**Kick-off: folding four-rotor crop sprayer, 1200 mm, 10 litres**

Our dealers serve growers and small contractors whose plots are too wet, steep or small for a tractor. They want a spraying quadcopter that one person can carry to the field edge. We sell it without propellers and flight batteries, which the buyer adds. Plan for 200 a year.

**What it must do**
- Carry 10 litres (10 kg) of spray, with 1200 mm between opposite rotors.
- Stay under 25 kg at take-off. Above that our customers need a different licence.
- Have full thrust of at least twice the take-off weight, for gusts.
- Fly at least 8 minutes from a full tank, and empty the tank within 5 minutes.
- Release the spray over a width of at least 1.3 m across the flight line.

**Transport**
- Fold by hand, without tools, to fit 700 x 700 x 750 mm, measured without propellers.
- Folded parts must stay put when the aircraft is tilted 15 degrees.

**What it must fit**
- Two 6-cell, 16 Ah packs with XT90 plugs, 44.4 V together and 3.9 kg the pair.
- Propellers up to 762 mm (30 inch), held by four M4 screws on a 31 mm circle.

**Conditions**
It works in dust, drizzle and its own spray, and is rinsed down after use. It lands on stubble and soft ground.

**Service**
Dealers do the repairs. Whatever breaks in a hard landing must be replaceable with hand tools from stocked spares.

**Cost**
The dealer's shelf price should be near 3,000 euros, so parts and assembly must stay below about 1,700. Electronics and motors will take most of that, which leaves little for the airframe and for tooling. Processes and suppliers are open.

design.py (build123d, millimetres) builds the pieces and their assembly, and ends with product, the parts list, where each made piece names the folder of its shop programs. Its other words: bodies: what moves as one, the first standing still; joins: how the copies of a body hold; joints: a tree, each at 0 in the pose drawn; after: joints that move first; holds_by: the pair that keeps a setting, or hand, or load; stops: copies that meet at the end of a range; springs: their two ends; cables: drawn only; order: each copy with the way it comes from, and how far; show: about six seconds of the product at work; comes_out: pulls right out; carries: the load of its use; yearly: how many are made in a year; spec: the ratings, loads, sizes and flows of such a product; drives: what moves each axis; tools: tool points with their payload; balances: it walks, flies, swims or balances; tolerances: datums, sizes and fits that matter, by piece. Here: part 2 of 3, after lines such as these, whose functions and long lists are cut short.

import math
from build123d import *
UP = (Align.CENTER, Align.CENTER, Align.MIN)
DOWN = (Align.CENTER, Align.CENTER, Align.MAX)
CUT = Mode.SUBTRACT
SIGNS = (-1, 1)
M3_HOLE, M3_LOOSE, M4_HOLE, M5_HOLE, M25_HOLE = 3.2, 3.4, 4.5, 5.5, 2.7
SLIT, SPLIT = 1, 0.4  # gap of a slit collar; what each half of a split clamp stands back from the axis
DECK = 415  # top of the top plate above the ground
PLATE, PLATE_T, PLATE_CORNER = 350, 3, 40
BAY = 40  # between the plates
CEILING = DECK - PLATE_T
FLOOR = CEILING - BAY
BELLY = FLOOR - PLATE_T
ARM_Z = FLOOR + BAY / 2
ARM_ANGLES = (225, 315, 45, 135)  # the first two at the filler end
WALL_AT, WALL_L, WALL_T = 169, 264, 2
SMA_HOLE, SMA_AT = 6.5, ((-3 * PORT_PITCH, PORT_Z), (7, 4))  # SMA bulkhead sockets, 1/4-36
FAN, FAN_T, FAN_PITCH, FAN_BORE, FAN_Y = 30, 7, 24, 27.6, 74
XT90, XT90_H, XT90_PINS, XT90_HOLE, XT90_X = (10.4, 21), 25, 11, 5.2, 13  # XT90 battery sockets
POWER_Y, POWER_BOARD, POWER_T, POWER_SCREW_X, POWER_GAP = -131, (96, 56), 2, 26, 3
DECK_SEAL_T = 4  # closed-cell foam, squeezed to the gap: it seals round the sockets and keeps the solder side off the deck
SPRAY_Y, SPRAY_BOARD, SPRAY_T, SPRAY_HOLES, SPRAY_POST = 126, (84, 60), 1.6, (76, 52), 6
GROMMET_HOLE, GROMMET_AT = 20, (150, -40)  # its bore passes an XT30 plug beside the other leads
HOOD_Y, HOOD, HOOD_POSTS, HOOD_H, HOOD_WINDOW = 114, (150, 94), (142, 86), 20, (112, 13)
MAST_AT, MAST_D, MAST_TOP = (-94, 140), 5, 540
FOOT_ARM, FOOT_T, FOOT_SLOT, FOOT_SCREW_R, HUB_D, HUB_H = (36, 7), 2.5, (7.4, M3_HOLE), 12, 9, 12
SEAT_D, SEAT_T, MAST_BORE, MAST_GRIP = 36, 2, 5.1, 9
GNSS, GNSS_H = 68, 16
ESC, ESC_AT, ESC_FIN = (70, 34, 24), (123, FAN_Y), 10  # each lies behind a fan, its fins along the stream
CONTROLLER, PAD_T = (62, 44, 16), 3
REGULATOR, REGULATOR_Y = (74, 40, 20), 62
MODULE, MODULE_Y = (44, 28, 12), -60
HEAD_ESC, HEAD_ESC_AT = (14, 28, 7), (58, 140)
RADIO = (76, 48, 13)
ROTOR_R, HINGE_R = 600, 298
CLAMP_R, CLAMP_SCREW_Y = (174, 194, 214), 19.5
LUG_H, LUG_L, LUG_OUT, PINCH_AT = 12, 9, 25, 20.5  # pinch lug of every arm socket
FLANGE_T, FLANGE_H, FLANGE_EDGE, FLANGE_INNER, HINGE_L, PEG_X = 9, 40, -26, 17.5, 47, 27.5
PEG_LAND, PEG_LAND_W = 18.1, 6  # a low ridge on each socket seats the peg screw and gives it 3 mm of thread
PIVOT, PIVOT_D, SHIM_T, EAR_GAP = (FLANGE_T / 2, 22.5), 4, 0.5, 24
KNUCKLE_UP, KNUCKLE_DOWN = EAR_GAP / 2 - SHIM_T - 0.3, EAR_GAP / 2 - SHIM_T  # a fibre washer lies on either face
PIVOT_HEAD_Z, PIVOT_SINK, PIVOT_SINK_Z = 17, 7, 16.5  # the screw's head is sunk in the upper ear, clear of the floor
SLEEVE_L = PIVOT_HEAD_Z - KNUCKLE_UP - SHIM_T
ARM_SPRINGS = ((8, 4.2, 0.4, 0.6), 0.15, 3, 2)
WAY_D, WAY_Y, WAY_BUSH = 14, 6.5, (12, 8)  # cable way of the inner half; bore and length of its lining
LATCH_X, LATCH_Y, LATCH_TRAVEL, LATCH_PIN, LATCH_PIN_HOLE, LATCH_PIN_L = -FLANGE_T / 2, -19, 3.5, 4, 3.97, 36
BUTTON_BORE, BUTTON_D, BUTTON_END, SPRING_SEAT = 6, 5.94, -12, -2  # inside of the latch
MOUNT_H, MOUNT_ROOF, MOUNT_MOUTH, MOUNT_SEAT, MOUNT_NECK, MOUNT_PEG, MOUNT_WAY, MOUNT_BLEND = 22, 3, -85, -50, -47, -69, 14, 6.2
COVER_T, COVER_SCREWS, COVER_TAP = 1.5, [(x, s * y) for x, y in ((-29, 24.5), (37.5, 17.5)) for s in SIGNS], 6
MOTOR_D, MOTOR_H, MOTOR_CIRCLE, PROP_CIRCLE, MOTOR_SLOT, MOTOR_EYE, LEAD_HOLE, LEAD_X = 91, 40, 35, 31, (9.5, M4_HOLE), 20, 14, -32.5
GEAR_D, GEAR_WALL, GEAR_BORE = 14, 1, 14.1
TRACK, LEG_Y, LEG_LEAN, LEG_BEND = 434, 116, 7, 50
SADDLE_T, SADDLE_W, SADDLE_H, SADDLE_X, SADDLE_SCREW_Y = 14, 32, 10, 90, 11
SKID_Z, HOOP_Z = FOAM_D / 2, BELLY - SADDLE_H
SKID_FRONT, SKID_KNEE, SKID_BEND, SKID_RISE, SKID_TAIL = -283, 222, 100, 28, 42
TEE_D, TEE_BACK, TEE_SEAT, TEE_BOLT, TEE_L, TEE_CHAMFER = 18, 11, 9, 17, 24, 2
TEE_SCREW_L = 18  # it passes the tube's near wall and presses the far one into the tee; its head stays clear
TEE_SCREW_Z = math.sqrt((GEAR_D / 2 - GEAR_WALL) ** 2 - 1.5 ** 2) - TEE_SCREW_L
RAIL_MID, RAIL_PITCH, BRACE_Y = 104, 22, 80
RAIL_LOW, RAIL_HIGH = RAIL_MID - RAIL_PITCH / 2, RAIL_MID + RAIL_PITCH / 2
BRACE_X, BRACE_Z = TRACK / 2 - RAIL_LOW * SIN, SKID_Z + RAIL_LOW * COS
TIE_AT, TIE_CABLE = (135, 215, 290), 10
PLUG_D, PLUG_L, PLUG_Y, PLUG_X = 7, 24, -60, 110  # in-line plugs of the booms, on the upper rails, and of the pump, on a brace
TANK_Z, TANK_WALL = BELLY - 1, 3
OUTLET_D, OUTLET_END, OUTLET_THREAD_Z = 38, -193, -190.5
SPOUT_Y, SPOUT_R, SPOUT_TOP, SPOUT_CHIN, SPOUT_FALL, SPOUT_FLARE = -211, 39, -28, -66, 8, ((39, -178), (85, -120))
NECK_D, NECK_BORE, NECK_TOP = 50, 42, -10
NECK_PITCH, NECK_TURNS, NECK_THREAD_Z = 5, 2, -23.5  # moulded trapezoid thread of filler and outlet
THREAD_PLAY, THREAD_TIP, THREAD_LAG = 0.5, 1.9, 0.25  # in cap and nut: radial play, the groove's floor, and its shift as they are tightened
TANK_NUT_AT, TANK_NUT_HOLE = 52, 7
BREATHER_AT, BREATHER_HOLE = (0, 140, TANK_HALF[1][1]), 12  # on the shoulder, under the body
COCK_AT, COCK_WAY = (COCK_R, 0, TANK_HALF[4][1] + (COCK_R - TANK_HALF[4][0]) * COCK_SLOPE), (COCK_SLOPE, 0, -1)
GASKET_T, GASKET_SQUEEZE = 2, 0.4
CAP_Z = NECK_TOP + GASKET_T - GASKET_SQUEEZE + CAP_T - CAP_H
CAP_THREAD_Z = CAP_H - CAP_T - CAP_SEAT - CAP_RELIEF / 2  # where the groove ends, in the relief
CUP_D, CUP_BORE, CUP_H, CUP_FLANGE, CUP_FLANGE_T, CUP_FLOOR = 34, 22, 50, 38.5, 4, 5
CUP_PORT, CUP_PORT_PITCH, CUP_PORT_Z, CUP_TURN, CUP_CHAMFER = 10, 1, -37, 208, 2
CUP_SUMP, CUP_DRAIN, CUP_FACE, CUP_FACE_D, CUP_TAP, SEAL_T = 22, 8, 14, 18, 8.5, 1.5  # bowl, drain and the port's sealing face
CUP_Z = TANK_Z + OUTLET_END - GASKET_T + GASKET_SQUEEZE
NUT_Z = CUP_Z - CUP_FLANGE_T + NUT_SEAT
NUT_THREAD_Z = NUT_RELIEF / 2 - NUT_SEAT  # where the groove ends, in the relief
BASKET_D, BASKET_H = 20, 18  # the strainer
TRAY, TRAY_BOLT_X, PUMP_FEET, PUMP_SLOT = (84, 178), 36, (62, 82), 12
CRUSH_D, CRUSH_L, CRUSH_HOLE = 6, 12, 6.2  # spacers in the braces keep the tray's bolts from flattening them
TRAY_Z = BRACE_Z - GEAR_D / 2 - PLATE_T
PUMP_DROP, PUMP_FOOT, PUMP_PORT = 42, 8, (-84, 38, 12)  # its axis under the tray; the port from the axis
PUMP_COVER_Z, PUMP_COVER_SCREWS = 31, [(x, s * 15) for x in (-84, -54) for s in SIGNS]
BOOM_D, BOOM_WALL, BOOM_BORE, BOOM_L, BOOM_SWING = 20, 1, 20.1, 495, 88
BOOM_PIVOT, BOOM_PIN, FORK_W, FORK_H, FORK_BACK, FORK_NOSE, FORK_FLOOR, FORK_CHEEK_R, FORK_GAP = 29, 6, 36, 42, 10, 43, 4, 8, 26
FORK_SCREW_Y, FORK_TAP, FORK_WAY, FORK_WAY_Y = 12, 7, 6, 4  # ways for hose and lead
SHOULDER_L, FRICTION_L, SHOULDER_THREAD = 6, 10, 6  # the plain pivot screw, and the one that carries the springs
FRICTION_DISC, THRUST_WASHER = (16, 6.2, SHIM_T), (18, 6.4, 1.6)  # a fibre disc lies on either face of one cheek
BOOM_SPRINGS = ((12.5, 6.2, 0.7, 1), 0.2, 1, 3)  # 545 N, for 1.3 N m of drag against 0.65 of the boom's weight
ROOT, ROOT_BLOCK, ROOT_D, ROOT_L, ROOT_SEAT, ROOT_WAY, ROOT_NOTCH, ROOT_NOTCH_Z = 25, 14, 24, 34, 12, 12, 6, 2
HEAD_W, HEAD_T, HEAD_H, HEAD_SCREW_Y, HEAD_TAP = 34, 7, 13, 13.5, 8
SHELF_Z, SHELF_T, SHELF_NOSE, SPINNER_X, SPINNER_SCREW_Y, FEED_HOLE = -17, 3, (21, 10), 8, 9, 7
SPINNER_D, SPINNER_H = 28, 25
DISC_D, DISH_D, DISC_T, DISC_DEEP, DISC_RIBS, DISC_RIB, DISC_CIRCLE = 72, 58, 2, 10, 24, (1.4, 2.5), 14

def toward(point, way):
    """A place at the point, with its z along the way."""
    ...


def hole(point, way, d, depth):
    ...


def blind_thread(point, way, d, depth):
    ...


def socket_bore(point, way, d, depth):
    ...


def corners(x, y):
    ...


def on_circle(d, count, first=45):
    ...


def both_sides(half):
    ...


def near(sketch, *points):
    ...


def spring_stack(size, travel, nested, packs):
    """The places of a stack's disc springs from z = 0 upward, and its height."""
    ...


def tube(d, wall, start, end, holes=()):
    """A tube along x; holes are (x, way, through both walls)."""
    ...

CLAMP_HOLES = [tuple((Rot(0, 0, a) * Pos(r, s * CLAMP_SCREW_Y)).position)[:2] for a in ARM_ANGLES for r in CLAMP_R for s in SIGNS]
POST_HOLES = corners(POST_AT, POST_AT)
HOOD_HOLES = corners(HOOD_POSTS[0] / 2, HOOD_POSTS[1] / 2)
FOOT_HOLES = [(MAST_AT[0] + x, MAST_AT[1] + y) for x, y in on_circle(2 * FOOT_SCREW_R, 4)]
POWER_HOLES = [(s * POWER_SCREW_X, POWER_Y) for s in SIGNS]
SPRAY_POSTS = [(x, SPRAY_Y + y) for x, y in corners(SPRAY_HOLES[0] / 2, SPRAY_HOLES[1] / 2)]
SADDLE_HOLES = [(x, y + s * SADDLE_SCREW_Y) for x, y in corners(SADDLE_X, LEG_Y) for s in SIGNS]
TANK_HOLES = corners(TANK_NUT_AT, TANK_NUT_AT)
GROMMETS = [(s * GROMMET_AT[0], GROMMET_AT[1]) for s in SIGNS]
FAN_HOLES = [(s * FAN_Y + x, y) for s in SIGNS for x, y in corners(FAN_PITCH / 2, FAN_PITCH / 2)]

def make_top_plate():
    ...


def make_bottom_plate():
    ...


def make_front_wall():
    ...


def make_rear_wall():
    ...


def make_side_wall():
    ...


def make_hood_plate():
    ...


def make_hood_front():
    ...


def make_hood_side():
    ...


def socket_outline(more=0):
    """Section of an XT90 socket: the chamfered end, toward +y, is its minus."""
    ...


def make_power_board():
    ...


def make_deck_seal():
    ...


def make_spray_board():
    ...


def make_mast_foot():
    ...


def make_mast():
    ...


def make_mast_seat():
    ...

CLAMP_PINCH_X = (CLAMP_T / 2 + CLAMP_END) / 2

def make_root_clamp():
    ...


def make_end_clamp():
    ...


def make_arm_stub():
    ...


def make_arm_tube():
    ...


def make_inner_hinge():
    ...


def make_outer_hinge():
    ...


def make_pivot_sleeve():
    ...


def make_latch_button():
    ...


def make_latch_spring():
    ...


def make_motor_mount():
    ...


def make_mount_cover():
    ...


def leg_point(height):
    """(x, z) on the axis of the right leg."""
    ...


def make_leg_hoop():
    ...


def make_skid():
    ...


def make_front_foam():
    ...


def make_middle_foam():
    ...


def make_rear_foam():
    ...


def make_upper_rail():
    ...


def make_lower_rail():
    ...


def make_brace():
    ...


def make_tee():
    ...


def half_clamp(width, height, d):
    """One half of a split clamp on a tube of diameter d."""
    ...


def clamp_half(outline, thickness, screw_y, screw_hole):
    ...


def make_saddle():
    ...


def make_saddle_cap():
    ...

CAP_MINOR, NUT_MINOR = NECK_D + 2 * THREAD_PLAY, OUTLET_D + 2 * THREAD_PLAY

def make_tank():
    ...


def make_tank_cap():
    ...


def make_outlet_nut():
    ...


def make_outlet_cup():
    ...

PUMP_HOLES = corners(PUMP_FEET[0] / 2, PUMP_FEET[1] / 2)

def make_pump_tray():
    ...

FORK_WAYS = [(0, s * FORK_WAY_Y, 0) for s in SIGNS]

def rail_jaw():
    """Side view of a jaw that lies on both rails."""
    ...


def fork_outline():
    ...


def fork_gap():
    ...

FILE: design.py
def make_boom_fork():
    with BuildPart() as fork:
        extrude(Plane.XZ * fork_outline(), amount=FORK_W / 2, both=True)
        extrude(Plane.XY.offset(-ROOT / 2) * fork_gap(), amount=FORK_H, mode=CUT)
        for way_in in FORK_WAYS:
            hole(way_in, (1, 0, 0), FORK_WAY, FORK_BACK + 1)
        hole((BOOM_PIVOT, -FORK_W, 0), (0, 1, 0), BOOM_PIN, 2 * FORK_W)
        for s in SIGNS:
            blind_thread((SPLIT, s * FORK_SCREW_Y, 0), (1, 0, 0), 3, FORK_TAP)
    return fork.part


def make_fork_cap():
    with BuildPart() as cap:
        extrude(Plane.XZ * rail_jaw(), amount=FORK_W / 2, both=True)
        for way_in in FORK_WAYS:
            hole(way_in, (1, 0, 0), FORK_WAY, FORK_BACK)
        for s in SIGNS:
            hole((0, s * FORK_SCREW_Y, 0), (1, 0, 0), M3_LOOSE, FORK_BACK)
    return cap.part


def root_notch():
    with BuildSketch() as notch:
        with Locations((ROOT_NOTCH, 0)):
            RectangleRounded(ROOT, ROOT_WAY + 1, 4.2, align=(Align.MAX, Align.CENTER))
    return notch.sketch


def root_side():
    """Its underside rests on the fork's floor when the boom is spread, its heel when it is upright."""
    lean = math.radians(90 - BOOM_SWING)
    heel = [(-ROOT / 2 / math.cos(lean) - z * math.tan(lean), z) for z in (ROOT / 2, -ROOT / 2)]
    with BuildSketch() as side:
        Polygon(*heel, (ROOT_BLOCK, -ROOT / 2), (ROOT_BLOCK, ROOT / 2), align=None)
        fillet(near(side, heel[1]), ROOT / 2)
        fillet(near(side, heel[0]), 6)
    return side.sketch


def make_boom_root():
    with BuildPart() as root:
        extrude(Plane.XZ * root_side(), amount=ROOT / 2, both=True)
        with Locations(toward((0, 0, 0), (1, 0, 0))):
            Cylinder(ROOT_D / 2, ROOT_L, align=UP)
        socket_bore((ROOT_L, 0, 0), (-1, 0, 0), BOOM_BORE, ROOT_L - ROOT_SEAT)
        hole((ROOT_L, 0, 0), (-1, 0, 0), ROOT_WAY, 2 * ROOT_L)
        extrude(Plane.XY.offset(ROOT_NOTCH_Z) * root_notch(), amount=ROOT, mode=CUT)  # the hose leaves here when the boom is upright
        hole((0, -ROOT, 0), (0, 1, 0), 5, 2 * ROOT)
    return root.part


BOOM_TIP = ROOT_SEAT + BOOM_L


def make_boom_tube():
    return tube(BOOM_D, BOOM_WALL, ROOT_SEAT, BOOM_TIP)


def shelf_outline():
    with BuildSketch() as shelf:
        Polygon(*both_sides([(-HEAD_T, HEAD_W / 2), (0, HEAD_W / 2), SHELF_NOSE]), align=None)
        fillet(shelf.vertices().group_by(Axis.X)[-1], 11)
    return shelf.sketch


def make_head_bracket():
    with BuildPart() as bracket:
        extrude(Plane.XY.offset(SHELF_Z) * shelf_outline(), amount=SHELF_T)
        with Locations((0, 0, SHELF_Z)):
            Box(HEAD_T, HEAD_W, -SPLIT - SHELF_Z, align=(Align.MAX, Align.CENTER, Align.MIN))
        hole((0, 0, 0), (-1, 0, 0), BOOM_D, HEAD_T)
        hole((SPINNER_X, 0, SHELF_Z), (0, 0, 1), FEED_HOLE, SHELF_T)
        for s in SIGNS:
            blind_thread((-HEAD_T / 2, s * HEAD_SCREW_Y, -SPLIT), (0, 0, -1), 3, HEAD_TAP)
            hole((SPINNER_X, s * SPINNER_SCREW_Y, SHELF_Z), (0, 0, 1), M3_HOLE, SHELF_T)
    return bracket.part


def head_cap_outline():
    return half_clamp(HEAD_W, HEAD_H, BOOM_D)


def make_head_cap():
    return clamp_half(head_cap_outline(), HEAD_T, HEAD_SCREW_Y, M3_HOLE)


DISC_PARTING = ((DISH_D / 2, DISC_T - DISC_DEEP), (DISC_D / 2 - DISC_T, -1))  # the spokes' underside, from dish to rim


def make_disc():
    (dish_r, floor), (rim_r, rim_z) = DISC_PARTING
    with BuildPart() as rib:
        with BuildSketch(Plane.XZ):
            Polygon((14, floor - 0.5), (dish_r - 1, floor - 0.5), (dish_r - 1, floor), (dish_r, floor), (rim_r, rim_z), (rim_r + 1, rim_z), (rim_r + 1, rim_z + DISC_RIB[1]),
                    (rim_r, rim_z + DISC_RIB[1]), (dish_r, floor + DISC_RIB[1]), (14, floor + 0.8), align=None)
        extrude(amount=DISC_RIB[0] / 2, both=True)
    with BuildPart() as disc:
        with BuildSketch(Plane.XZ):
            Polygon((0, -DISC_DEEP), (dish_r - 1.5, -DISC_DEEP), (dish_r, floor), (0, floor), align=None)
            Polygon((rim_r, rim_z), (DISC_D / 2, rim_z), (DISC_D / 2 - 0.1, rim_z + 3), (rim_r + 0.1, rim_z + 3), align=None)
        revolve(axis=Axis.Z)
        with PolarLocations(0, DISC_RIBS):
            add(rib.part)
        with Locations(*on_circle(DISC_CIRCLE, 4)):  # the liquid runs out between these bosses
            Cone(2.9, 2.7, -floor, align=DOWN)
            Cylinder(M25_HOLE / 2, DISC_DEEP, align=DOWN, mode=CUT)
    return disc.part


# ---------------------------------------------------------------- bought parts
def ring(d, bore, height, z=0):
    with BuildPart() as part:
        with Locations((0, 0, z)):
            Cylinder(d / 2, height, align=UP)
            Cylinder(bore / 2, height, align=UP, mode=CUT)
    return part.part


def key_socket(top, flats, depth):
    with BuildPart() as key:
        with BuildSketch(Plane.XY.offset(top)):
            RegularPolygon(flats / 2, 6, major_radius=False)
        extrude(amount=-depth)
    return key.part


def make_cap_screw(d, length):
    with BuildPart() as screw:
        Cylinder({3: 5.5, 4: 7, 5: 8.5}[d] / 2, d, align=UP)
        Cylinder(d / 2, length, align=DOWN)
        add(key_socket(d, {3: 2.5, 4: 3, 5: 4}[d], d / 2), mode=CUT)
    return screw.part


def make_button_screw(d, length):
    head, height = {2.5: (4.7, 1.4), 3: (5.7, 1.65), 4: (7.6, 2.2)}[d]
    with BuildPart() as screw:
        with BuildSketch(Plane.XZ):
            with BuildLine():
                Polyline((0.42 * d, height), (0, height), (0, -length), (d / 2, -length), (d / 2, 0), (head / 2, 0), (head / 2, 0.15 * height))
                RadiusArc((head / 2, 0.15 * height), (0.42 * d, height), -d)
            make_face()
        revolve(axis=Axis.Z)
        add(key_socket(height, 0.62 * d, 0.6 * height), mode=CUT)
    return screw.part


def make_fan_screw():
    with BuildPart() as screw:
        Cone(2.75, 2.2, 2.4, align=UP)
        Cylinder(1.45, 8, align=DOWN)
    return screw.part


def make_lock_nut(d):
    flats = {3: 5.5, 4: 7}[d]
    with BuildPart() as nut:
        add(key_socket(0.8 * d, flats, 0.8 * d))
        Cylinder(0.46 * flats, d + 1, align=UP)
        Cylinder(d / 2, d + 1, align=UP, mode=CUT)
    return nut.part


def make_flange_nut():
    # Its flange backs the washer under the rim of the disc springs
    with BuildPart() as nut:
        add(ring(8, 3, 1))
        with Locations((0, 0, 0.5)):
            add(make_lock_nut(3))
    return nut.part


def make_pan_screw(d, length):
    with BuildPart() as screw:
        Cylinder(d, 0.78 * d, align=UP)
        fillet(screw.edges().group_by(Axis.Z)[-1], 0.45 * d)
        Cylinder(d / 2, length, align=DOWN)
        with Locations((0, 0, 0.78 * d)), PolarLocations(0, 2, angular_range=180):
            Box(1.1 * d, 0.25 * d, d, mode=CUT)
    return screw.part


def make_shoulder_screw(d, length, thread_d, head, height):
    with BuildPart() as screw:
        Cylinder(head / 2, height, align=UP)
        Cylinder(d / 2 - 0.02, length, align=DOWN)
        Cylinder(thread_d / 2, length + SHOULDER_THREAD, align=DOWN)
        add(key_socket(height, d / 2, 0.6 * height), mode=CUT)
    return screw.part


def make_disc_spring(size, travel):
    """As fitted, pressed by that travel."""
    outside, inside, t, free = size
    with BuildPart() as disc:
        with BuildSketch(Plane.XZ):
            Polygon((outside / 2, 0), (outside / 2, t), (inside / 2, free - travel), (inside / 2, free - travel - t), align=None)
        revolve(axis=Axis.Z)
    return disc.part


def make_latch_pin():
    with BuildPart() as pin:
        Cylinder(LATCH_PIN / 2, LATCH_PIN_L, align=UP)
        chamfer(pin.edges().filter_by(GeomType.CIRCLE), 0.4)
    return pin.part


def make_rivet_nut():
    """As set: its neck is folded to a wide collar behind the wall, its knurl bites the hole, and its closed end keeps the liquid in."""
    with BuildPart() as nut:
        Cylinder(7, 1, align=UP)
        Cylinder(TANK_NUT_HOLE / 2, 15, align=DOWN)
        with Locations((0, 0, -TANK_WALL)):
            Cylinder(6, 1.2, align=DOWN)
        hole((0, 0, 1), (0, 0, -1), 5, 14.5)
    return nut.part


def make_grommet(d, bore):
    with BuildPart() as grommet:
        Cylinder(d - bore / 2, 2, align=UP)
        fillet(grommet.edges().group_by(Axis.Z)[-1], 1)
        with Locations((0, 0, -PLATE_T)):
            Cone(d / 2 - 0.5, d / 2 + 0.8, 2, align=DOWN)
        Cylinder(d / 2, PLATE_T, align=DOWN)
        Cylinder(bore / 2, 20, mode=CUT)
    return grommet.part


def make_bush(bore, d, length, flange, flange_t):
    """A flanged plastic bush, oversize for its press fit; it lines a cable's way through metal."""
    with BuildPart() as bush:
        Cylinder(flange / 2, flange_t, align=UP)
        Cylinder(d / 2 + 0.025, length - flange_t, align=DOWN)
        chamfer(bush.edges().group_by(Axis.Z)[0], 0.4)
        Cylinder(bore / 2, 3 * length, mode=CUT)
    return bush.part


def make_hinge_bush():
    """The same without a flange; it lies against the stub's end."""
    return ring(WAY_D + 0.05, *WAY_BUSH)


def make_breather():
    """Air passes both ways; its float ball shuts it against the liquid. The rubber stem is squeezed in its hole."""
    with BuildPart() as breather:
        Cylinder(9, 2, align=UP)
        Cylinder(6, 10, align=UP)
        fillet(breather.edges().group_by(Axis.Z)[-1], 2)
        Cylinder(BREATHER_HOLE / 2 + 0.4, TANK_WALL, align=DOWN)
        with Locations((0, 0, -TANK_WALL)):
            Cone(BREATHER_HOLE / 2 - 0.5, BREATHER_HOLE / 2 + 1, 2, align=DOWN)
        hole((0, 0, -TANK_WALL - 2), (0, 0, 1), 6, 6)
    return breather.part


def make_drain_cock():
    """Drawn shut, with a barb for a hose. Its rubber stem is squeezed in its hole like the breather's."""
    with BuildPart() as cock:
        Cylinder(9, 2, align=UP)
        Cylinder(7, 14, align=UP)
        barb((0, 0, 14), (0, 0, 1), 10)
        with Locations((0, 12, 8)):  # lever
            Box(4, 14, 8)
        Cylinder(BREATHER_HOLE / 2 + 0.4, TANK_WALL, align=DOWN)
        with Locations((0, 0, -TANK_WALL)):
            Cone(BREATHER_HOLE / 2 - 0.5, BREATHER_HOLE / 2 + 1, 2, align=DOWN)
        hole((0, 0, -TANK_WALL - 2), (0, 0, 1), 8, 9)
        hole((0, 0, 27), (0, 0, -1), 8, 17)
    return cock.part


def make_hose_clip(d):
    with BuildPart() as clip:
        Cylinder(d / 2 + 0.5, 4)
        Box(d / 2 + 2.5, 3, 4, align=(Align.MIN, Align.CENTER, Align.CENTER))
        Cylinder(d / 2, 4, mode=CUT)
    return clip.part


def make_skid_plug():
    with BuildPart() as plug:
        Cylinder(12, 5, align=UP)
        fillet(plug.edges().group_by(Axis.Z)[-1], 2.5)
        Cone(6, 5, 6, align=UP)
        Cylinder(GEAR_D / 2 - GEAR_WALL - 0.7, 11, align=DOWN)
        with Locations(*[(0, 0, -z) for z in (3, 6, 9)]):  # thin ribs that bend in the tube
            Cylinder(GEAR_D / 2 - GEAR_WALL + 0.3, 0.7)
        hole((0, 0, -11), (0, 0, 1), 8, 11)
    return plug.part


def make_tie(d, cable_at, cable_d):
    """A cable tie round a tube and the cables beside it."""
    def loop(more):
        lean = math.asin((d - cable_d) / 2 / cable_at)
        with BuildSketch() as face:
            Circle(d / 2 + more)
            with Locations((cable_at, 0)):
                Circle(cable_d / 2 + more)
            Polygon(*both_sides([(x + (r + more) * math.sin(lean), (r + more) * math.cos(lean)) for x, r in ((0, d / 2), (cable_at, cable_d / 2))]), align=None)
        return face.sketch
    with BuildPart() as tie:
        extrude(loop(1), amount=1.25, both=True)
        with Locations((-d / 2 - 2.3, 0, 0)):
            Box(3.6, 5, 4.7)
        extrude(loop(0), amount=3, both=True, mode=CUT)
    return tie.part


def make_lead_plug():
    with BuildPart() as plug:
        Cylinder(PLUG_D / 2, PLUG_L)
        chamfer(plug.edges().filter_by(GeomType.CIRCLE), 0.6)
    return plug.part


def make_motor_base():
    with BuildPart() as base:
        Cylinder(23, 7, align=UP)
        Cylinder(14.5, 31, align=UP)
        add(ring(58, 54, 18, 11))
        with Locations((0, 0, 14)):
            with PolarLocations(20.5, 6):
                Box(14, 3, 10, align=UP)
        Cylinder(10.5, 31, align=UP, mode=CUT)
        for z, depth in ((0, 7), (26, 5)):  # seats of two 6802 bearings
            hole((0, 0, z), (0, 0, 1), 24, depth)
        for x, y in on_circle(MOTOR_CIRCLE, 4):
            hole((x, y, 0), (0, 0, 1), 4, 7)
    return base.part


def make_motor_stator():
    with BuildPart() as stator:
        with BuildSketch(Plane.XY.offset(11)):
            Circle(31)
            Circle(29, mode=CUT)
            with PolarLocations(36, 36):
                Rectangle(11, 2)
        extrude(amount=18)
    return stator.part


def make_motor_windings():
    with BuildPart() as coil:
        with BuildSketch(Plane((31.5, 0, 20), (0, 0, 1), (1, 0, 0))):
            SlotOverall(23.6, 4.8)
            Rectangle(18, 2, mode=CUT)
        extrude(amount=9)
    with BuildPart() as windings:
        add(ring(66, 56, 2.2, 7.6))  # the ring of phase connections
        with PolarLocations(0, 36):
            add(coil.part)
    return windings.part


def make_motor_magnets():
    with BuildPart() as yoke:
        add(ring(MOTOR_D, MOTOR_D - 3, 22.5, 6))
        with Locations((0, 0, 10.5)):
            with PolarLocations(43.1, 42):
                Box(2.2, 5, 18, align=UP)
    return yoke.part


def make_motor_bell():
    # Its hub stands on the upper bearing's inner ring, against the shaft's collar under the lower one
    r = MOTOR_D / 2
    with BuildPart() as bell:
        with BuildSketch(Plane.XZ):
            Polygon((7.5, 31), (9, 31), (9, 32), (20, 32), (23, 38), (r - 6.2, 38), (r - 2, 28.5), (r, 28.5), (r, 30), (r - 4.5, MOTOR_H), (7.5, MOTOR_H), align=None)
        revolve(axis=Axis.Z)
        for k in range(10):
            with BuildSketch(Plane.YZ.rotated((0, 0, 36 * k)).offset(r - 10)):
                with Locations((0, 34)):
                    SlotOverall(18, 6.6)
            extrude(amount=12, mode=CUT)
        for x, y in on_circle(PROP_CIRCLE, 4):  # M4 for the propeller
            socket_bore((x, y, MOTOR_H), (0, 0, -1), 4, 8)
    return bell.part


def make_motor_shaft():
    with BuildPart() as shaft:
        with BuildSketch(Plane.XZ):
            Polygon((0, 0.5), (9, 0.5), (9, 2), (7.5, 2), (7.5, MOTOR_H), (2, MOTOR_H), (2, MOTOR_H + 5), (0, MOTOR_H + 5), align=None)
        revolve(axis=Axis.Z)
    return shaft.part


def make_spinner_stator():
    with BuildPart() as stator:
        Cylinder(SPINNER_D / 2, 6, align=DOWN)
        chamfer(stator.edges().group_by(Axis.Z)[-1], 1.5)
        Cylinder(11, 16, align=DOWN)
        with Locations((0, 0, 13)):  # fixed feed tube, with a barb for the hose
            Cylinder(1.75, 13 + SPINNER_H + 3, align=DOWN)
            Cone(2.1, 1.75, 4, align=DOWN)
        Cylinder(1.25, 3 * SPINNER_H, mode=CUT)
        for s in SIGNS:
            hole((0, s * SPINNER_SCREW_Y, 0), (0, 0, -1), 3, 5)
    return stator.part


def make_spinner_bell():
    with BuildPart() as bell:
        add(ring(SPINNER_D, 3.6, SPINNER_H - 6.5, -SPINNER_H))
        chamfer(bell.edges().group_by(Axis.Z)[0].sort_by(SortBy.RADIUS)[-1], 1.5)
        hole((0, 0, 0), (0, 0, -1), 22.6, 16.3)
        with Locations((0, 0, -9)):
            with PolarLocations(SPINNER_D / 2, 24):
                Box(0.8, 1.4, 11, align=DOWN, mode=CUT)
        for x, y in on_circle(DISC_CIRCLE, 4):
            hole((x, y, -SPINNER_H), (0, 0, 1), 2.5, 5)
    return bell.part


def make_fan_frame():
    with BuildPart() as frame:
        with BuildSketch():
            RectangleRounded(FAN, FAN, 2.5)
            Circle(FAN_BORE / 2, mode=CUT)
            with GridLocations(FAN_PITCH, FAN_PITCH, 2, 2):
                Circle(1.15, mode=CUT)
        extrude(amount=FAN_T)
        with BuildSketch(Plane.XY.offset(FAN_T)):
            Circle(7.5)
            with PolarLocations(10.5, 3, 0):
                Rectangle(8, 2)
        extrude(amount=-1.2)
    return frame.part


def make_fan_rotor():
    with BuildPart() as rotor:
        with Locations((0, 0, 3)):
            Cylinder(7.5, 5)
            with PolarLocations(10, 7):
                Box(6, 5.5, 0.7, rotation=(40, 0, 0))
    return rotor.part


def make_pump_body():
    """Its axis is x; the feet stand PUMP_DROP above it."""
    with BuildPart() as pump:
        with Locations(toward((-42, 0, 0), (1, 0, 0))):
            Cylinder(26, 84, align=UP)
        fillet(pump.edges().group_by(Axis.X)[-1], 4)
        with BuildSketch(Plane.YZ.offset(-42)):  # eccentric housing and valve head
            RectangleRounded(58, 56, 14)
        extrude(amount=-58)
        with BuildSketch(Plane.YZ.offset(-68)):  # the diaphragm's flange
            RectangleRounded(62, 60, 12)
        extrude(amount=-5)
        with BuildSketch(Plane.YZ.offset(-100)):  # pressure switch
            RectangleRounded(38, 40, 5)
        extrude(amount=-27)
        for x in (-10, 33):  # seams of the motor's can
            add(toward((x, 0, 0), (1, 0, 0)) * ring(54, 51, 0.8), mode=CUT)
        with BuildSketch():  # ribbed cover of the valve head
            with Locations((-69, 0)):
                RectangleRounded(46, 28, 4)
            with Locations(*PUMP_COVER_SCREWS):
                Circle(5)
        extrude(amount=PUMP_COVER_Z)
        with Locations((-69, 0, PUMP_COVER_Z)), GridLocations(12, 0, 3, 1):
            Box(9, 16, 1.5, align=DOWN, mode=CUT)
        for x, y in PUMP_COVER_SCREWS:
            hole((x, y, PUMP_COVER_Z), (0, 0, -1), 3, 7)
        for y, z in corners(22, 21):  # heads of the tie screws
            with Locations(toward((-100, y, z), (-1, 0, 0))):
                Cylinder(2.5, 2.5, align=UP)
        with Locations(toward((PUMP_PORT[0], 0, PUMP_PORT[2]), (0, 1, 0))):
            Cylinder(8, 2 * PUMP_PORT[1])
        with Locations((0, 0, PUMP_DROP - PUMP_FOOT + 3)):  # foot plate
            Box(PUMP_FEET[0] + 14, PUMP_FEET[1] + 14, 2)
            Box(50, 20, 15, align=DOWN)
        with Locations(*[(x, y, PUMP_DROP) for x, y in PUMP_HOLES]):
            Cylinder(6.5, PUMP_FOOT, align=DOWN)
            Cylinder(M4_HOLE / 2, PUMP_FOOT, align=DOWN, mode=CUT)
        for x, d, length in ((-28, 36, 58), (-66, 8.1, 108), (-64, 30, 16)):  # rooms of armature, shaft and eccentric
            hole((x, 0, 0), (1, 0, 0), d, length)
        for s in SIGNS:
            hole((PUMP_PORT[0], s * PUMP_PORT[1], PUMP_PORT[2]), (0, -s, 0), 10, 12)
    return pump.part


def make_pump_rotor():
    with BuildPart() as rotor:
        for x, z, d, length in ((-65.5, 0, 8, 107), (-27, 0, 35, 56), (-62, 2, 22, 10)):
            with Locations(toward((x, 0, z), (1, 0, 0))):
                Cylinder(d / 2, length, align=UP)
    return rotor.part


def barb(point, way, d):
    with Locations(toward(point, way)):
        Cylinder(d / 2, 8, align=UP)
        with Locations((0, 0, 8)):
            Cone(d / 2 + 0.5, d / 2, 5, align=UP)


def make_pump_elbow(d, outlets):
    """A push-in elbow along z; its barbs point to +y."""
    with BuildPart() as elbow:
        Cylinder(5, 10, align=DOWN)
        Cylinder(8, 6 + 8 * outlets, align=UP)
        fillet(elbow.edges().group_by(Axis.Z)[-1], 3)
        for k in range(outlets):
            barb((0, 6, 6 + 8 * k), (0, 1, 0), d)
            hole((0, 0, 6 + 8 * k), (0, 1, 0), d - 1.5, 20)
        hole((0, 0, -10), (0, 0, 1), 6.5, 11 + 8 * outlets)
    return elbow.part


def make_hose_barb():
    with BuildPart() as fitting:
        add(key_socket(5, 14, 5))
        Cylinder(CUP_PORT / 2, 8, align=DOWN)
        Cylinder(3, 9, align=UP)
        with Locations(*[(0, 0, z) for z in (9, 13, 17, 21)]):
            Cone(3.5, 2.9, 4, align=UP)
        Cylinder(2, 60, mode=CUT)
    return fitting.part


def make_strainer():
    """A basket of 14 cm2 that hangs in the cup; its rim is the tank's gasket, and plugs into the cup's bore. The mesh is 0.3 mm"""
    with BuildPart() as strainer:
        Cylinder(OUTLET_D / 2, GASKET_T, align=UP)
        Cylinder(CUP_BORE / 2 + 0.3, GASKET_T, align=DOWN)
        Cylinder(BASKET_D / 2, BASKET_H, align=DOWN)
        hole((0, 0, 0.5 - BASKET_H), (0, 0, 1), BASKET_D - 1, 2 * BASKET_H)
        with Locations((0, 0, -BASKET_H / 2)), PolarLocations(BASKET_D / 2, 12):
            Box(2, 3, BASKET_H - 4, mode=CUT)
        with Locations((0, 0, -BASKET_H)), GridLocations(3.5, 3.5, 3, 3):
            Box(2.5, 2.5, 2, mode=CUT)
    return strainer.part


def make_battery_socket():
    with BuildPart() as socket:
        extrude(socket_outline(), amount=XT90_H)
        with BuildSketch(Plane.XY.offset(XT90_H)) as mouth:
            Rectangle(XT90[0] - 2, XT90[1] - 2)
            chamfer(mouth.vertices().group_by(Axis.Y)[-1], 2.1)
        extrude(amount=-12, mode=CUT)
        with Locations(*[(s * XT90[0] / 2, -1, z) for s in SIGNS for z in (8, 10, 12)]):  # grip ribs
            Box(1, 15, 1.2, mode=CUT)
        with Locations(*[(0, s * XT90_PINS / 2, -POWER_T - 2) for s in SIGNS]):
            Cylinder(2.5, POWER_T + 3, align=UP)
            Cylinder(2.25, XT90_H + POWER_T, align=UP)
    return socket.part


def make_case(size, plugs=()):
    """A potted or cased electronic unit on z = 0; plugs are its keyed sockets, (x, y, width, depth) on its top."""
    with BuildPart() as case:
        with BuildSketch():
            RectangleRounded(size[0], size[1], 3)
        extrude(amount=size[2])
        chamfer(case.edges().group_by(Axis.Z)[-1], 1)
        for x, y, w, d in plugs:
            with Locations((x, y, size[2])):
                Box(w, d, 4, align=DOWN, mode=CUT)
    return case.part


def make_speed_controller():
    with BuildPart() as esc:
        add(make_case(ESC))
        with Locations((0, 0, ESC[2])):
            with GridLocations(0, 4.4, 1, 7):  # cooling fins, open at both ends
                Box(ESC[0], 3, ESC_FIN, align=DOWN, mode=CUT)
    return esc.part


def make_receiver():
    with BuildPart() as receiver:
        with BuildSketch() as outline:
            Rectangle(GNSS, GNSS)
            chamfer(outline.vertices(), 6.5)
            fillet(outline.vertices(), 3)
        extrude(amount=GNSS_H)
        chamfer(receiver.edges().group_by(Axis.Z)[-1], 2)
        add(ring(52, 47, 1, GNSS_H - 0.8), mode=CUT)
        with Locations((-8, -GNSS / 2 + 2, 2)):  # sockets
            Box(24, 8, 5, align=UP)
        with Locations((27, -22, 0)):  # status lamp
            Box(11, 12, 18, align=DOWN)
    return receiver.part


SMA_D, SMA_L, SMA_NUT, SMA_COLLAR = 6.35, 11, 5, (16, 8)

def make_aerial_socket():
    """z = 0 is the wall's inner face."""
    with BuildPart() as socket:
        add(key_socket(0, 9, 2.5))
        Cylinder(2, 8, align=DOWN)
        Cylinder(SMA_D / 2, WALL_T + SMA_L, align=UP)
        hole((0, 0, WALL_T + SMA_L), (0, 0, -1), 4.4, 2)
    return socket.part


def make_aerial_collar():
    with BuildPart() as collar:
        add(ring(SMA_COLLAR[0], SMA_D, SMA_COLLAR[1]))
        fillet(collar.edges().group_by(Axis.Z)[-1].sort_by(SortBy.RADIUS)[-1], 1.5)
    return collar.part


def make_whip():
    """It screws on along z and stands up along y."""
    with BuildPart() as whip:
        Cylinder(5, 12.5, align=UP)
        fillet(whip.edges().group_by(Axis.Z)[-1], 2)
        with BuildSketch(Plane.XY.offset(7.5)):
            Polygon((0, -9), (4.9, -9), (4.9, 30), (4.2, 76), (3.7, 77), (3.2, 116), (2, 118), (0, 118), align=None)
        revolve(axis=Axis((0, 0, 7.5), (0, 1, 0)))
        hole((0, 0, 0), (0, 0, 1), SMA_D, SMA_L - SMA_NUT + 0.5)
    return whip.part


# ---------------------------------------------------------------- places
X, Y, Z = Vector(1, 0, 0), Vector(0, 1, 0), Vector(0, 0, 1)
ARMS = [Rot(0, 0, a) * Pos(0, 0, ARM_Z) for a in ARM_ANGLES]
HINGES = [arm * Pos(HINGE_R, 0, 0) for arm in ARMS]
MOUNTS = [arm * Pos(ROTOR_R, 0, 0) for arm in ARMS]
MOTORS = [mount * Pos(0, 0, MOUNT_H / 2) for mount in MOUNTS]
CLAMPS = [arm * Pos(r, 0, 0) for arm in ARMS for r in CLAMP_R]
SIDES = [Rot(0, 0, 180), Rot(0, 0, 0)]  # left, right
LEGS = [side * Pos(TRACK / 2, 0, SKID_Z) * Rot(0, -LEG_LEAN, 0) for side in SIDES]
SKIDS = [leg * side for leg, side in zip(LEGS, SIDES)]
FORKS = [leg * Pos(0, 0, RAIL_MID) for leg in LEGS]
BOOMS = [fork * Pos(BOOM_PIVOT, 0, 0) for fork in FORKS]
HEADS = [boom * Pos(BOOM_TIP, 0, 0) for boom in BOOMS]
SPINNERS = [head * Pos(SPINNER_X, 0, SHELF_Z) for head in HEADS]
DISCS = [spinner * Pos(0, 0, -SPINNER_H) for spinner in SPINNERS]
PUMP = Pos(0, 0, TRAY_Z - PUMP_DROP)
CUP = Pos(0, 0, CUP_Z) * Rot(0, 0, CUP_TURN)
OUTLET = CUP * toward((CUP_FACE + SEAL_T, 0, CUP_PORT_Z), X)
FOOT = Pos(*MAST_AT, DECK)
HOOD_TOP = DECK + HOOD_H + WALL_T
POWER_Z = CEILING - POWER_GAP - POWER_T
SPRAY_Z = FLOOR + SPRAY_POST
SKID_END = Pos(0, SKID_KNEE, SKID_BEND) * Rot(SKID_RISE, 0, 0) * toward((0, SKID_TAIL, -SKID_BEND), Y)


def upright(turn, out, z, y=0):
    """A wall that stands on edge, facing -y before it is turned; z = 0 of the piece is its inner face."""
    return Pos(0, y, z) * Rot(0, 0, turn) * Pos(0, WALL_T / 2 - out, 0) * Rot(90, 0, 0)


def each(frames, *places):
    return [frame * place for frame in frames for place in places]


def at(points, z, way=Z):
    return [toward((x, y, z), way) for x, y in points]


def screwed_on(groove_z, ridge_z):
    """The turn at which a groove lies on the tank's thread, from the heights at which each crosses its own +x."""
    return Rot(0, 0, 360 * (groove_z - ridge_z) / NECK_PITCH)


def tee_at(point, through, socket):
    return Location(Plane(point, through, socket))


FRONT_WALL = upright(0, WALL_AT, ARM_Z)
SIDE_WALLS = [upright(a, WALL_AT, ARM_Z) for a in (-90, 90)]
FANS = each(SIDE_WALLS, *[Pos(s * FAN_Y, 0, WALL_T) for s in SIGNS])
# Each tee's own y looks outward or up, for the head of its bolt.
RAIL_TEES = [skid * tee_at((0, e * LEG_Y, h), Z * -e * s, Y * -e) for e in SIGNS for s, skid in zip(SIGNS, SKIDS) for h in (RAIL_LOW, RAIL_HIGH)]
BRACE_TEES = [tee_at((s * BRACE_X, e * BRACE_Y, BRACE_Z), Y * -s, X * -s) for e in SIGNS for s in SIGNS]
SKID_TEES = [skid * tee_at((0, e * LEG_Y, 0), Y * -s, Z) for s, skid in zip(SIGNS, SKIDS) for e in SIGNS]
TEES = RAIL_TEES + BRACE_TEES + SKID_TEES
RAILS = {h: each(SIDES, Pos(leg_point(h)[0], 0, leg_point(h)[1]) * Rot(0, 0, -90)) for h in (RAIL_LOW, RAIL_HIGH)}
PORTS = [PUMP * Location(Plane((PUMP_PORT[0], s * PUMP_PORT[1], PUMP_PORT[2]), X * -s, Y * s)) for s in SIGNS]
ARM_STACK, ARM_STACK_H = spring_stack(*ARM_SPRINGS)
BOOM_STACK, _ = spring_stack(*BOOM_SPRINGS)
UNDER_EARS = each(HINGES, toward((*PIVOT, -FLANGE_H / 2), -Z))
CHEEKS = each(BOOMS, toward((0, FORK_W / 2, 0), Y))
# The ties of the in-line plugs: x toward the plug, z along the lead.
PLUG_TIES = [skid * tee_at((0, PLUG_Y, RAIL_HIGH), X * -s, Y) for s, skid in zip(SIGNS, SKIDS)] + [tee_at((PLUG_X, BRACE_Y, BRACE_Z), -Y, -X)]
PLUGS = each(PLUG_TIES, Pos((GEAR_D + PLUG_D) / 2, 0, 0))

PLACES = {
    "Bottom plate": [Pos(0, 0, BELLY)],
    "Top plate": [Pos(0, 0, CEILING)],
    "Front wall": [FRONT_WALL],
    "Rear wall": [upright(180, WALL_AT, ARM_Z)],
    "Side wall": SIDE_WALLS,
    "Root clamp": [arm * Pos(r, 0, 0) for arm in ARMS for r in CLAMP_R[1:]],
    "End clamp": each(ARMS, Pos(CLAMP_R[0], 0, 0)),
    "Clamp peg screw": each(ARMS, Pos(CLAMP_R[0] + CLAMP_PINCH_X, 0, PEG_LAND)),
    "Clamp pinch screw": each(CLAMPS, Pos(CLAMP_PINCH_X, -PINCH_AT, LUG_H / 2)),
    "Body post": at(POST_HOLES, FLOOR),
    "Deck screw": at(CLAMP_HOLES, DECK),
    "Belly screw": at(CLAMP_HOLES, BELLY, -Z),
    "Post screw": at(POST_HOLES, BELLY, -Z) + at(POST_HOLES, DECK),
    "Grommet": at(GROMMETS, FLOOR),
    "Hood plate": [Pos(0, HOOD_Y, DECK + HOOD_H)],
    "Hood front": [upright(a, HOOD_POSTS[1] / 2, DECK + HOOD_H / 2, HOOD_Y) for a in (0, 180)],
    "Hood side": [upright(a, HOOD_POSTS[0] / 2, DECK + HOOD_H / 2, HOOD_Y) for a in (-90, 90)],
    "Hood post": each([Pos(0, HOOD_Y)], *at(HOOD_HOLES, DECK)),
    "Hood screw": each([Pos(0, HOOD_Y)], *at(HOOD_HOLES, CEILING, -Z), *at(HOOD_HOLES, HOOD_TOP)),
    "Mast foot": [FOOT],
    "Mast": [FOOT * Pos(0, 0, HUB_H - MAST_GRIP)],
    "Mast seat": at([MAST_AT], MAST_TOP, -Z),
    "Satellite receiver": [Pos(*MAST_AT, MAST_TOP)],
    "Foot screw": at(FOOT_HOLES, DECK + FOOT_T),
    "Foot nut": at(FOOT_HOLES, CEILING, -Z),
    "Mast tie": [FOOT * Pos(0, 0, 62) * Rot(0, 0, -90)],
    "Power board": [Pos(0, POWER_Y, POWER_Z + POWER_T) * Rot(0, 180, 0)],
    "Battery socket": [Pos(s * XT90_X, POWER_Y, POWER_Z + POWER_T) for s in SIGNS],
    "Deck seal": [Pos(0, POWER_Y, CEILING - (POWER_GAP + DECK_SEAL_T) / 2)],
    "Power board spacer": at(POWER_HOLES, CEILING, -Z),
    "Power board screw": at(POWER_HOLES, DECK),
    "Power board nut": at(POWER_HOLES, POWER_Z, -Z),
    "Spray board": [Pos(0, SPRAY_Y, SPRAY_Z)],
    "Spray board spacer": at(SPRAY_POSTS, FLOOR),
    "Spray board screw": at(SPRAY_POSTS, SPRAY_Z + SPRAY_T),
    "Spray board nut": at(SPRAY_POSTS, BELLY, -Z),
    "Damping pad": [Pos(0, 0, FLOOR)],
    "Flight controller": [Pos(0, 0, FLOOR + PAD_T)],
    "Regulator": [Pos(0, REGULATOR_Y, FLOOR)],
    "Power module": [Pos(0, MODULE_Y, FLOOR)],
    "Speed controller": [Pos(x, y, FLOOR) for x, y in corners(*ESC_AT)],
    "Atomizer controller": [Pos(s * HEAD_ESC_AT[0], HEAD_ESC_AT[1], FLOOR) for s in SIGNS],
    "Radio": [Pos(-6, HOOD_Y, DECK)],
    "Aerial socket": [FRONT_WALL * Pos(*p) for p in SMA_AT],
    "Aerial nut": [FRONT_WALL * Pos(*SMA_AT[0], WALL_T)],
    "Aerial collar": [FRONT_WALL * Pos(*SMA_AT[1], WALL_T)],
    "Whip aerial": [FRONT_WALL * Pos(*SMA_AT[0], WALL_T + SMA_NUT) * Rot(0, 0, -5)],
    "Fan frame": FANS,
    "Fan rotor": FANS,
    "Fan screw": each(SIDE_WALLS, *at(FAN_HOLES, 0, -Z)),
    "Arm stub": HINGES,
    "Inner hinge": HINGES,
    "Hinge bush": each(HINGES, toward((-FLANGE_T, WAY_Y, 0), X)),
    "Outer hinge": HINGES,
    "Arm tube": HINGES,
    "Hinge pinch screw": each(HINGES, *at([(s * (HINGE_L - LUG_L / 2), -PINCH_AT) for s in SIGNS], -LUG_H / 2, -Z)),
    "Hinge peg screw": each(HINGES, *at([(s * PEG_X, 0) for s in SIGNS], PEG_LAND)),
    "Pivot screw": each(HINGES, Pos(*PIVOT, PIVOT_HEAD_Z)),
    "Pivot sleeve": each(HINGES, Pos(*PIVOT, PIVOT_HEAD_Z - SLEEVE_L)),
    "Pivot washer": each(HINGES, Pos(*PIVOT, -EAR_GAP / 2), Pos(*PIVOT, KNUCKLE_UP)),
    "Pivot disc spring": each(UNDER_EARS, *ARM_STACK),
    "Pivot nut washer": each(UNDER_EARS, Pos(0, 0, ARM_STACK_H)),
    "Pivot nut": each(UNDER_EARS, Pos(0, 0, ARM_STACK_H + 0.8)),
    "Latch button": each(HINGES, Location(Plane((LATCH_X, BUTTON_END, 0), X, -Y))),
    "Latch pin": each(HINGES, Pos(LATCH_X, LATCH_Y, -LATCH_PIN_L / 2)),
    "Latch spring": each(HINGES, toward((LATCH_X, SPRING_SEAT, 0), -Y)),
    "Black motor mount": MOUNTS[:2],
    "Red motor mount": MOUNTS[2:],
    "Mount pinch screw": each(MOUNTS, toward((MOUNT_MOUTH + LUG_L / 2, -LUG_H / 2, -PINCH_AT), -Y)),
    "Mount peg screw": each(MOUNTS, *[toward((MOUNT_PEG, s * PEG_LAND, 0), Y * s) for s in SIGNS]),
    "Mount cover": each(MOUNTS, Pos(0, 0, -MOUNT_H / 2 - COVER_T)),
    "Cover screw": each(MOUNTS, *at(COVER_SCREWS, -MOUNT_H / 2 - COVER_T, -Z)),
    "Mount bush": each(MOUNTS, toward((MOUNT_SEAT, 0, 0), -X)),
    "Mount grommet": each(MOTORS, Pos(LEAD_X, 0, 0)),
    "Motor washer": each(MOTORS, *at(on_circle(MOTOR_CIRCLE, 4), -MOUNT_ROOF, -Z)),
    "Motor screw": each(MOTORS, *at(on_circle(MOTOR_CIRCLE, 4), -MOUNT_ROOF - 0.8, -Z)),
    "Motor base": MOTORS,
    "Motor stator": MOTORS,
    "Motor windings": MOTORS,
    "Motor bearing": each(MOTORS, Pos(0, 0, 2), Pos(0, 0, 26)),
    "Motor shaft": MOTORS,
    "Motor bell": MOTORS,
    "Motor magnet ring": MOTORS,
    "Leg hoop": each(SIDES[::-1], Pos(0, -LEG_Y, 0)),
    "Saddle": [Pos(x, y, HOOP_Z) for x, y in corners(SADDLE_X, LEG_Y)],
    "Saddle cap": [Pos(x, y, HOOP_Z) * Rot(180, 0, 0) for x, y in corners(SADDLE_X, LEG_Y)],
    "Saddle screw": at(SADDLE_HOLES, HOOP_Z - SADDLE_H, -Z),
    "Saddle nut": at(SADDLE_HOLES, FLOOR),
    "Upper rail": RAILS[RAIL_HIGH],
    "Lower rail": RAILS[RAIL_LOW],
    "Brace": [Pos(0, e * BRACE_Y, BRACE_Z) for e in SIGNS],
    "Tee": TEES,
    "Tee peg screw": each(TEES, toward((0, 0, TEE_SCREW_Z), -Z)),
    "Tee bolt": each(TEES, toward((0, TEE_D / 2, TEE_BOLT), Y)),
    "Tee nut": each(TEES, Location(Plane((0, -TEE_D / 2, TEE_BOLT), Z, -Y))),
    "Skid": SKIDS,
    "Front foam": each(SKIDS, Rot(0, 0, 90)),
    "Middle foam": each(SKIDS, Rot(0, 0, 90)),
    "Rear foam": SKIDS,
    "Skid plug": each(SKIDS, toward((0, SKID_FRONT, 0), -Y), SKID_END),
    "Leg tie": each(SKIDS[:1], *[Pos(0, -LEG_Y, h) for h in TIE_AT]) + each(SKIDS[1:], *[Pos(0, -LEG_Y, h) * Rot(0, 0, 180) for h in TIE_AT]),
    "Lead plug": PLUGS,
    "Plug tie": PLUG_TIES,
    "Tank": [Pos(0, 0, TANK_Z)],
    "Rivet nut": at(TANK_HOLES, TANK_Z),
    "Breather": [Pos(0, 0, TANK_Z) * Pos(*BREATHER_AT)],
    "Drain cock": [Pos(0, 0, TANK_Z) * toward(COCK_AT, COCK_WAY) * Pos(0, 0, -0.1)],  # its rubber flange is squeezed onto the cone
    "Tank washer": at(TANK_HOLES, FLOOR),
    "Tank screw": at(TANK_HOLES, FLOOR + 1),
    "Cap gasket": [Pos(0, SPOUT_Y, TANK_Z + NECK_TOP - GASKET_SQUEEZE / 2)],
    "Tank cap": [Pos(0, SPOUT_Y, TANK_Z + CAP_Z) * screwed_on(CAP_Z + CAP_THREAD_Z, NECK_THREAD_Z + THREAD_LAG)],
    "Strainer": [CUP * Pos(0, 0, -GASKET_SQUEEZE / 2)],
    "Outlet nut": [Pos(0, 0, NUT_Z) * screwed_on(NUT_Z + NUT_THREAD_Z, TANK_Z + OUTLET_THREAD_Z - THREAD_LAG)],
    "Outlet cup": [CUP],
    "Outlet seal": [OUTLET * Pos(0, 0, -SEAL_T)],
    "Outlet barb": [OUTLET],
    "Pump tray": [Pos(0, 0, TRAY_Z)],
    "Tray bolt": at(corners(TRAY_BOLT_X, BRACE_Y), BRACE_Z + GEAR_D / 2),
    "Tray spacer": at(corners(TRAY_BOLT_X, BRACE_Y), TRAY_Z + PLATE_T),
    "Tray nut": at(corners(TRAY_BOLT_X, BRACE_Y), TRAY_Z, -Z),
    "Pump body": [PUMP],
    "Pump rotor": [PUMP],
    "Pump cover screw": each([PUMP], *at(PUMP_COVER_SCREWS, PUMP_COVER_Z)),
    "Pump screw": at(PUMP_HOLES, TRAY_Z + PLATE_T),
    "Pump nut": at(PUMP_HOLES, TRAY_Z - PUMP_FOOT, -Z),
    "Suction elbow": PORTS[:1],
    "Delivery elbow": PORTS[1:],
    "Suction clip": [OUTLET * Pos(0, 0, 15), PORTS[0] * Location(Plane((0, 11.5, 6), Z, Y))],
    "Delivery clip": [PORTS[1] * Location(Plane((0, 11.5, z), X, Y)) for z in (6, 14)] + each(SPINNERS, Pos(0, 0, 6.5)),
    "Boom fork": FORKS,
    "Fork bush": [fork * toward((e * FORK_BACK, -s * FORK_WAY_Y, 0), X * e) for s, fork in zip(SIGNS, FORKS) for e in SIGNS],
    "Fork cap": each(FORKS, Rot(0, 0, 180)),
    "Fork screw": each(FORKS, *[toward((-FORK_BACK, s * FORK_SCREW_Y, 0), -X) for s in SIGNS]),
    "Boom root": BOOMS,
    "Boom friction disc": each(BOOMS, *[toward((0, y, 0), Y) for y in (ROOT / 2, FORK_W / 2)]),
    "Boom thrust washer": each(CHEEKS, Pos(0, 0, SHIM_T)),
    "Boom disc spring": each(each(CHEEKS, Pos(0, 0, SHIM_T + THRUST_WASHER[2])), *BOOM_STACK),
    "Boom friction screw": each(BOOMS, toward((0, ROOT / 2 + FRICTION_L, 0), Y)),
    "Boom pivot screw": each(BOOMS, toward((0, -ROOT / 2 - SHOULDER_L, 0), -Y)),
    "Boom tube": BOOMS,
    "Root bush": each(BOOMS, toward((ROOT_SEAT, 0, 0), X)),
    "Head bracket": HEADS,
    "Head cap": each(HEADS, Pos(-HEAD_T / 2, 0, 0)),
    "Head screw": each(HEADS, *at([(-HEAD_T / 2, s * HEAD_SCREW_Y) for s in SIGNS], HEAD_H)),
    "Atomizer stator": SPINNERS,
    "Atomizer bell": SPINNERS,
    "Atomizer screw": each(SPINNERS, *at([(0, s * SPINNER_SCREW_Y) for s in SIGNS], SHELF_T)),
    "Disc": DISCS,
    "Disc screw": each(DISCS, *at(on_circle(DISC_CIRCLE, 4), -DISC_DEEP, -Z)),
}


def copies(name, piece):
    return [place * piece for place in PLACES[name]]


if __name__ == "__main__":
    assembly = Compound(children=[
        *copies("Bottom plate", make_bottom_plate()),  # Bottom plate
        *copies("Top plate", make_top_plate()),  # Top plate
        *copies("Front wall", make_front_wall()),  # Front wall
        *copies("Rear wall", make_rear_wall()),  # Rear wall
        *copies("Side wall", make_side_wall()),  # Side wall
        *copies("Root clamp", make_root_clamp()),  # Root clamp
        *copies("End clamp", make_end_clamp()),  # End clamp
        *copies("Clamp peg screw", make_button_screw(3, 5)),  # Clamp peg screw
        *copies("Clamp pinch screw", make_cap_screw(3, 12)),  # Clamp pinch screw
        *copies("Body post", ring(6, 3, BAY)),  # Body post
        *copies("Deck screw", make_cap_screw(3, 8)),  # Deck screw
        *copies("Belly screw", make_cap_screw(3, 8)),  # Belly screw
        *copies("Post screw", make_button_screw(3, 8)),  # Post screw
        *copies("Grommet", make_grommet(GROMMET_HOLE, 15)),  # Grommet
        *copies("Hood plate", make_hood_plate()),  # Hood plate
        *copies("Hood front", make_hood_front()),  # Hood front
        *copies("Hood side", make_hood_side()),  # Hood side
        *copies("Hood post", ring(6, 3, HOOD_H)),  # Hood post
        *copies("Hood screw", make_button_screw(3, 8)),  # Hood screw
        *copies("Mast foot", make_mast_foot()),  # Mast foot
        *copies("Mast", make_mast()),  # Mast
        *copies("Mast seat", make_mast_seat()),  # Mast seat
        *copies("Satellite receiver", make_receiver()),  # Satellite receiver
        *copies("Foot screw", make_button_screw(3, 10)),  # Foot screw
        *copies("Foot nut", make_lock_nut(3)),  # Foot nut
        *copies("Mast tie", make_tie(MAST_D, 5.5, 10)),  # Mast tie
        *copies("Power board", make_power_board()),  # Power board
        *copies("Battery socket", make_battery_socket()),  # Battery socket
        *copies("Deck seal", make_deck_seal()),  # Deck seal
        *copies("Power board spacer", ring(6, M3_HOLE, POWER_GAP)),  # Power board spacer
        *copies("Power board screw", make_cap_screw(3, 14)),  # Power board screw
        *copies("Power board nut", make_lock_nut(3)),  # Power board nut
        *copies("Spray board", make_spray_board()),  # Spray board
        *copies("Spray board spacer", ring(6, M3_HOLE, SPRAY_POST)),  # Spray board spacer
        *copies("Spray board screw", make_button_screw(3, 16)),  # Spray board screw
        *copies("Spray board nut", make_lock_nut(3)),  # Spray board nut
        *copies("Damping pad", make_case((*CONTROLLER[:2], PAD_T))),  # Damping pad
        *copies("Flight controller", make_case(CONTROLLER, [(x, y, 9, 4) for x in (-18, -6, 6, 18) for y in (-16, 16)])),  # Flight controller
        *copies("Regulator", make_case(REGULATOR)),  # Regulator
        *copies("Power module", make_case(MODULE, [(0, 8, 12, 4)])),  # Power module
        *copies("Speed controller", make_speed_controller()),  # Speed controller
        *copies("Atomizer controller", make_case(HEAD_ESC)),  # Atomizer controller
        *copies("Radio", make_case(RADIO, [(30, 0, 4, 14)])),  # Radio
        *copies("Aerial socket", make_aerial_socket()),  # Aerial socket
        *copies("Aerial nut", ring(12, SMA_D, SMA_NUT)),  # Aerial nut
        *copies("Aerial collar", make_aerial_collar()),  # Aerial collar
        *copies("Whip aerial", make_whip()),  # Whip aerial
        *copies("Fan frame", make_fan_frame()),  # Fan frame
        *copies("Fan rotor", make_fan_rotor()),  # Fan rotor
        *copies("Fan screw", make_fan_screw()),  # Fan screw
        *copies("Arm stub", make_arm_stub()),  # Arm stub
        *copies("Inner hinge", make_inner_hinge()),  # Inner hinge
        *copies("Hinge bush", make_hinge_bush()),  # Hinge bush
        *copies("Outer hinge", make_outer_hinge()),  # Outer hinge
        *copies("Arm tube", make_arm_tube()),  # Arm tube
        *copies("Hinge pinch screw", make_cap_screw(3, 12)),  # Hinge pinch screw
        *copies("Hinge peg screw", make_button_screw(3, 5)),  # Hinge peg screw
        *copies("Pivot screw", make_shoulder_screw(PIVOT_D, FLANGE_H, 3, 6.5, 2.5)),  # Pivot screw
        *copies("Pivot sleeve", make_pivot_sleeve()),  # Pivot sleeve
        *copies("Pivot nut", make_flange_nut()),  # Pivot nut
        *copies("Pivot washer", ring(9, 4.3, SHIM_T)),  # Pivot washer
        *copies("Pivot disc spring", make_disc_spring(*ARM_SPRINGS[:2])),  # Pivot disc spring
        *copies("Pivot nut washer", ring(9, 4.3, 0.8)),  # Pivot nut washer
        *copies("Latch button", make_latch_button()),  # Latch button
        *copies("Latch pin", make_latch_pin()),  # Latch pin
        *copies("Latch spring", make_latch_spring()),  # Latch spring
        *copies("Black motor mount", make_motor_mount()),  # Black motor mount
        *copies("Red motor mount", make_motor_mount()),  # Red motor mount
        *copies("Mount pinch screw", make_cap_screw(3, 12)),  # Mount pinch screw
        *copies("Mount peg screw", make_button_screw(3, 5)),  # Mount peg screw
        *copies("Mount cover", make_mount_cover()),  # Mount cover
        *copies("Cover screw", make_button_screw(2.5, 6)),  # Cover screw
        *copies("Mount bush", make_bush(12, MOUNT_WAY, 9, 20, 1)),  # Mount bush
        *copies("Mount grommet", make_grommet(LEAD_HOLE, 10)),  # Mount grommet
        *copies("Motor washer", ring(9, 4.3, 0.8)),  # Motor washer
        *copies("Motor screw", make_cap_screw(4, 10)),  # Motor screw
        *copies("Motor base", make_motor_base()),  # Motor base
        *copies("Motor stator", make_motor_stator()),  # Motor stator
        *copies("Motor windings", make_motor_windings()),  # Motor windings
        *copies("Motor bearing", ring(24, 15.04, 5)),  # Motor bearing
        *copies("Motor shaft", make_motor_shaft()),  # Motor shaft
        *copies("Motor bell", make_motor_bell()),  # Motor bell
        *copies("Motor magnet ring", make_motor_magnets()),  # Motor magnet ring
        *copies("Leg hoop", make_leg_hoop()),  # Leg hoop
        *copies("Saddle", make_saddle()),  # Saddle
        *copies("Saddle cap", make_saddle_cap()),  # Saddle cap
        *copies("Saddle screw", make_button_screw(4, 30)),  # Saddle screw
        *copies("Saddle nut", make_lock_nut(4)),  # Saddle nut
        *copies("Upper rail", make_upper_rail()),  # Upper rail
        *copies("Lower rail", make_lower_rail()),  # Lower rail
        *copies("Brace", make_brace()),  # Brace
        *copies("Tee", make_tee()),  # Tee
        *copies("Tee peg screw", make_button_screw(3, TEE_SCREW_L)),  # Tee peg screw
        *copies("Tee bolt", make_button_screw(3, 25)),  # Tee bolt
        *copies("Tee nut", make_lock_nut(3)),  # Tee nut
        *copies("Skid", make_skid()),  # Skid
        *copies("Front foam", make_front_foam()),  # Front foam
        *copies("Middle foam", make_middle_foam()),  # Middle foam
        *copies("Rear foam", make_rear_foam()),  # Rear foam
        *copies("Skid plug", make_skid_plug()),  # Skid plug
        *copies("Leg tie", make_tie(GEAR_D, TIE_CABLE, 8)),  # Leg tie
        *copies("Lead plug", make_lead_plug()),  # Lead plug
        *copies("Plug tie", make_tie(GEAR_D, (GEAR_D + PLUG_D) / 2, PLUG_D)),  # Plug tie
        *copies("Tank", make_tank()),  # Tank
        *copies("Rivet nut", make_rivet_nut()),  # Rivet nut
        *copies("Breather", make_breather()),  # Breather
        *copies("Drain cock", make_drain_cock()),  # Drain cock
        *copies("Tank washer", ring(10, 5.3, 1)),  # Tank washer
        *copies("Tank screw", make_cap_screw(5, 16)),  # Tank screw
        *copies("Cap gasket", ring(CAP_MINOR + 1, NECK_BORE, GASKET_T)),  # Cap gasket
        *copies("Tank cap", make_tank_cap()),  # Tank cap
        *copies("Strainer", make_strainer()),  # Strainer
        *copies("Outlet nut", make_outlet_nut()),  # Outlet nut
        *copies("Outlet cup", make_outlet_cup()),  # Outlet cup
        *copies("Outlet seal", ring(16, 10.7, SEAL_T)),  # Outlet seal
        *copies("Outlet barb", make_hose_barb()),  # Outlet barb
        *copies("Pump tray", make_pump_tray()),  # Pump tray
        *copies("Tray bolt", make_button_screw(3, 25)),  # Tray bolt
        *copies("Tray spacer", ring(CRUSH_D, M3_HOLE, CRUSH_L)),  # Tray spacer
        *copies("Tray nut", make_lock_nut(3)),  # Tray nut
        *copies("Pump body", make_pump_body()),  # Pump body
        *copies("Pump rotor", make_pump_rotor()),  # Pump rotor
        *copies("Pump cover screw", make_pan_screw(3, 6)),  # Pump cover screw
        *copies("Pump screw", make_pan_screw(4, 20)),  # Pump screw
        *copies("Pump nut", make_lock_nut(4)),  # Pump nut
        *copies("Suction elbow", make_pump_elbow(6, 1)),  # Suction elbow
        *copies("Delivery elbow", make_pump_elbow(3.5, 2)),  # Delivery elbow
        *copies("Suction clip", make_hose_clip(8)),  # Suction clip
        *copies("Delivery clip", make_hose_clip(5)),  # Delivery clip
        *copies("Boom fork", make_boom_fork()),  # Boom fork
        *copies("Fork bush", make_bush(5, FORK_WAY, FORK_BACK, 10, 0.5)),  # Fork bush
        *copies("Fork cap", make_fork_cap()),  # Fork cap
        *copies("Fork screw", make_cap_screw(3, 16)),  # Fork screw
        *copies("Boom root", make_boom_root()),  # Boom root
        *copies("Boom friction disc", ring(*FRICTION_DISC)),  # Boom friction disc
        *copies("Boom thrust washer", ring(*THRUST_WASHER)),  # Boom thrust washer
        *copies("Boom disc spring", make_disc_spring(*BOOM_SPRINGS[:2])),  # Boom disc spring
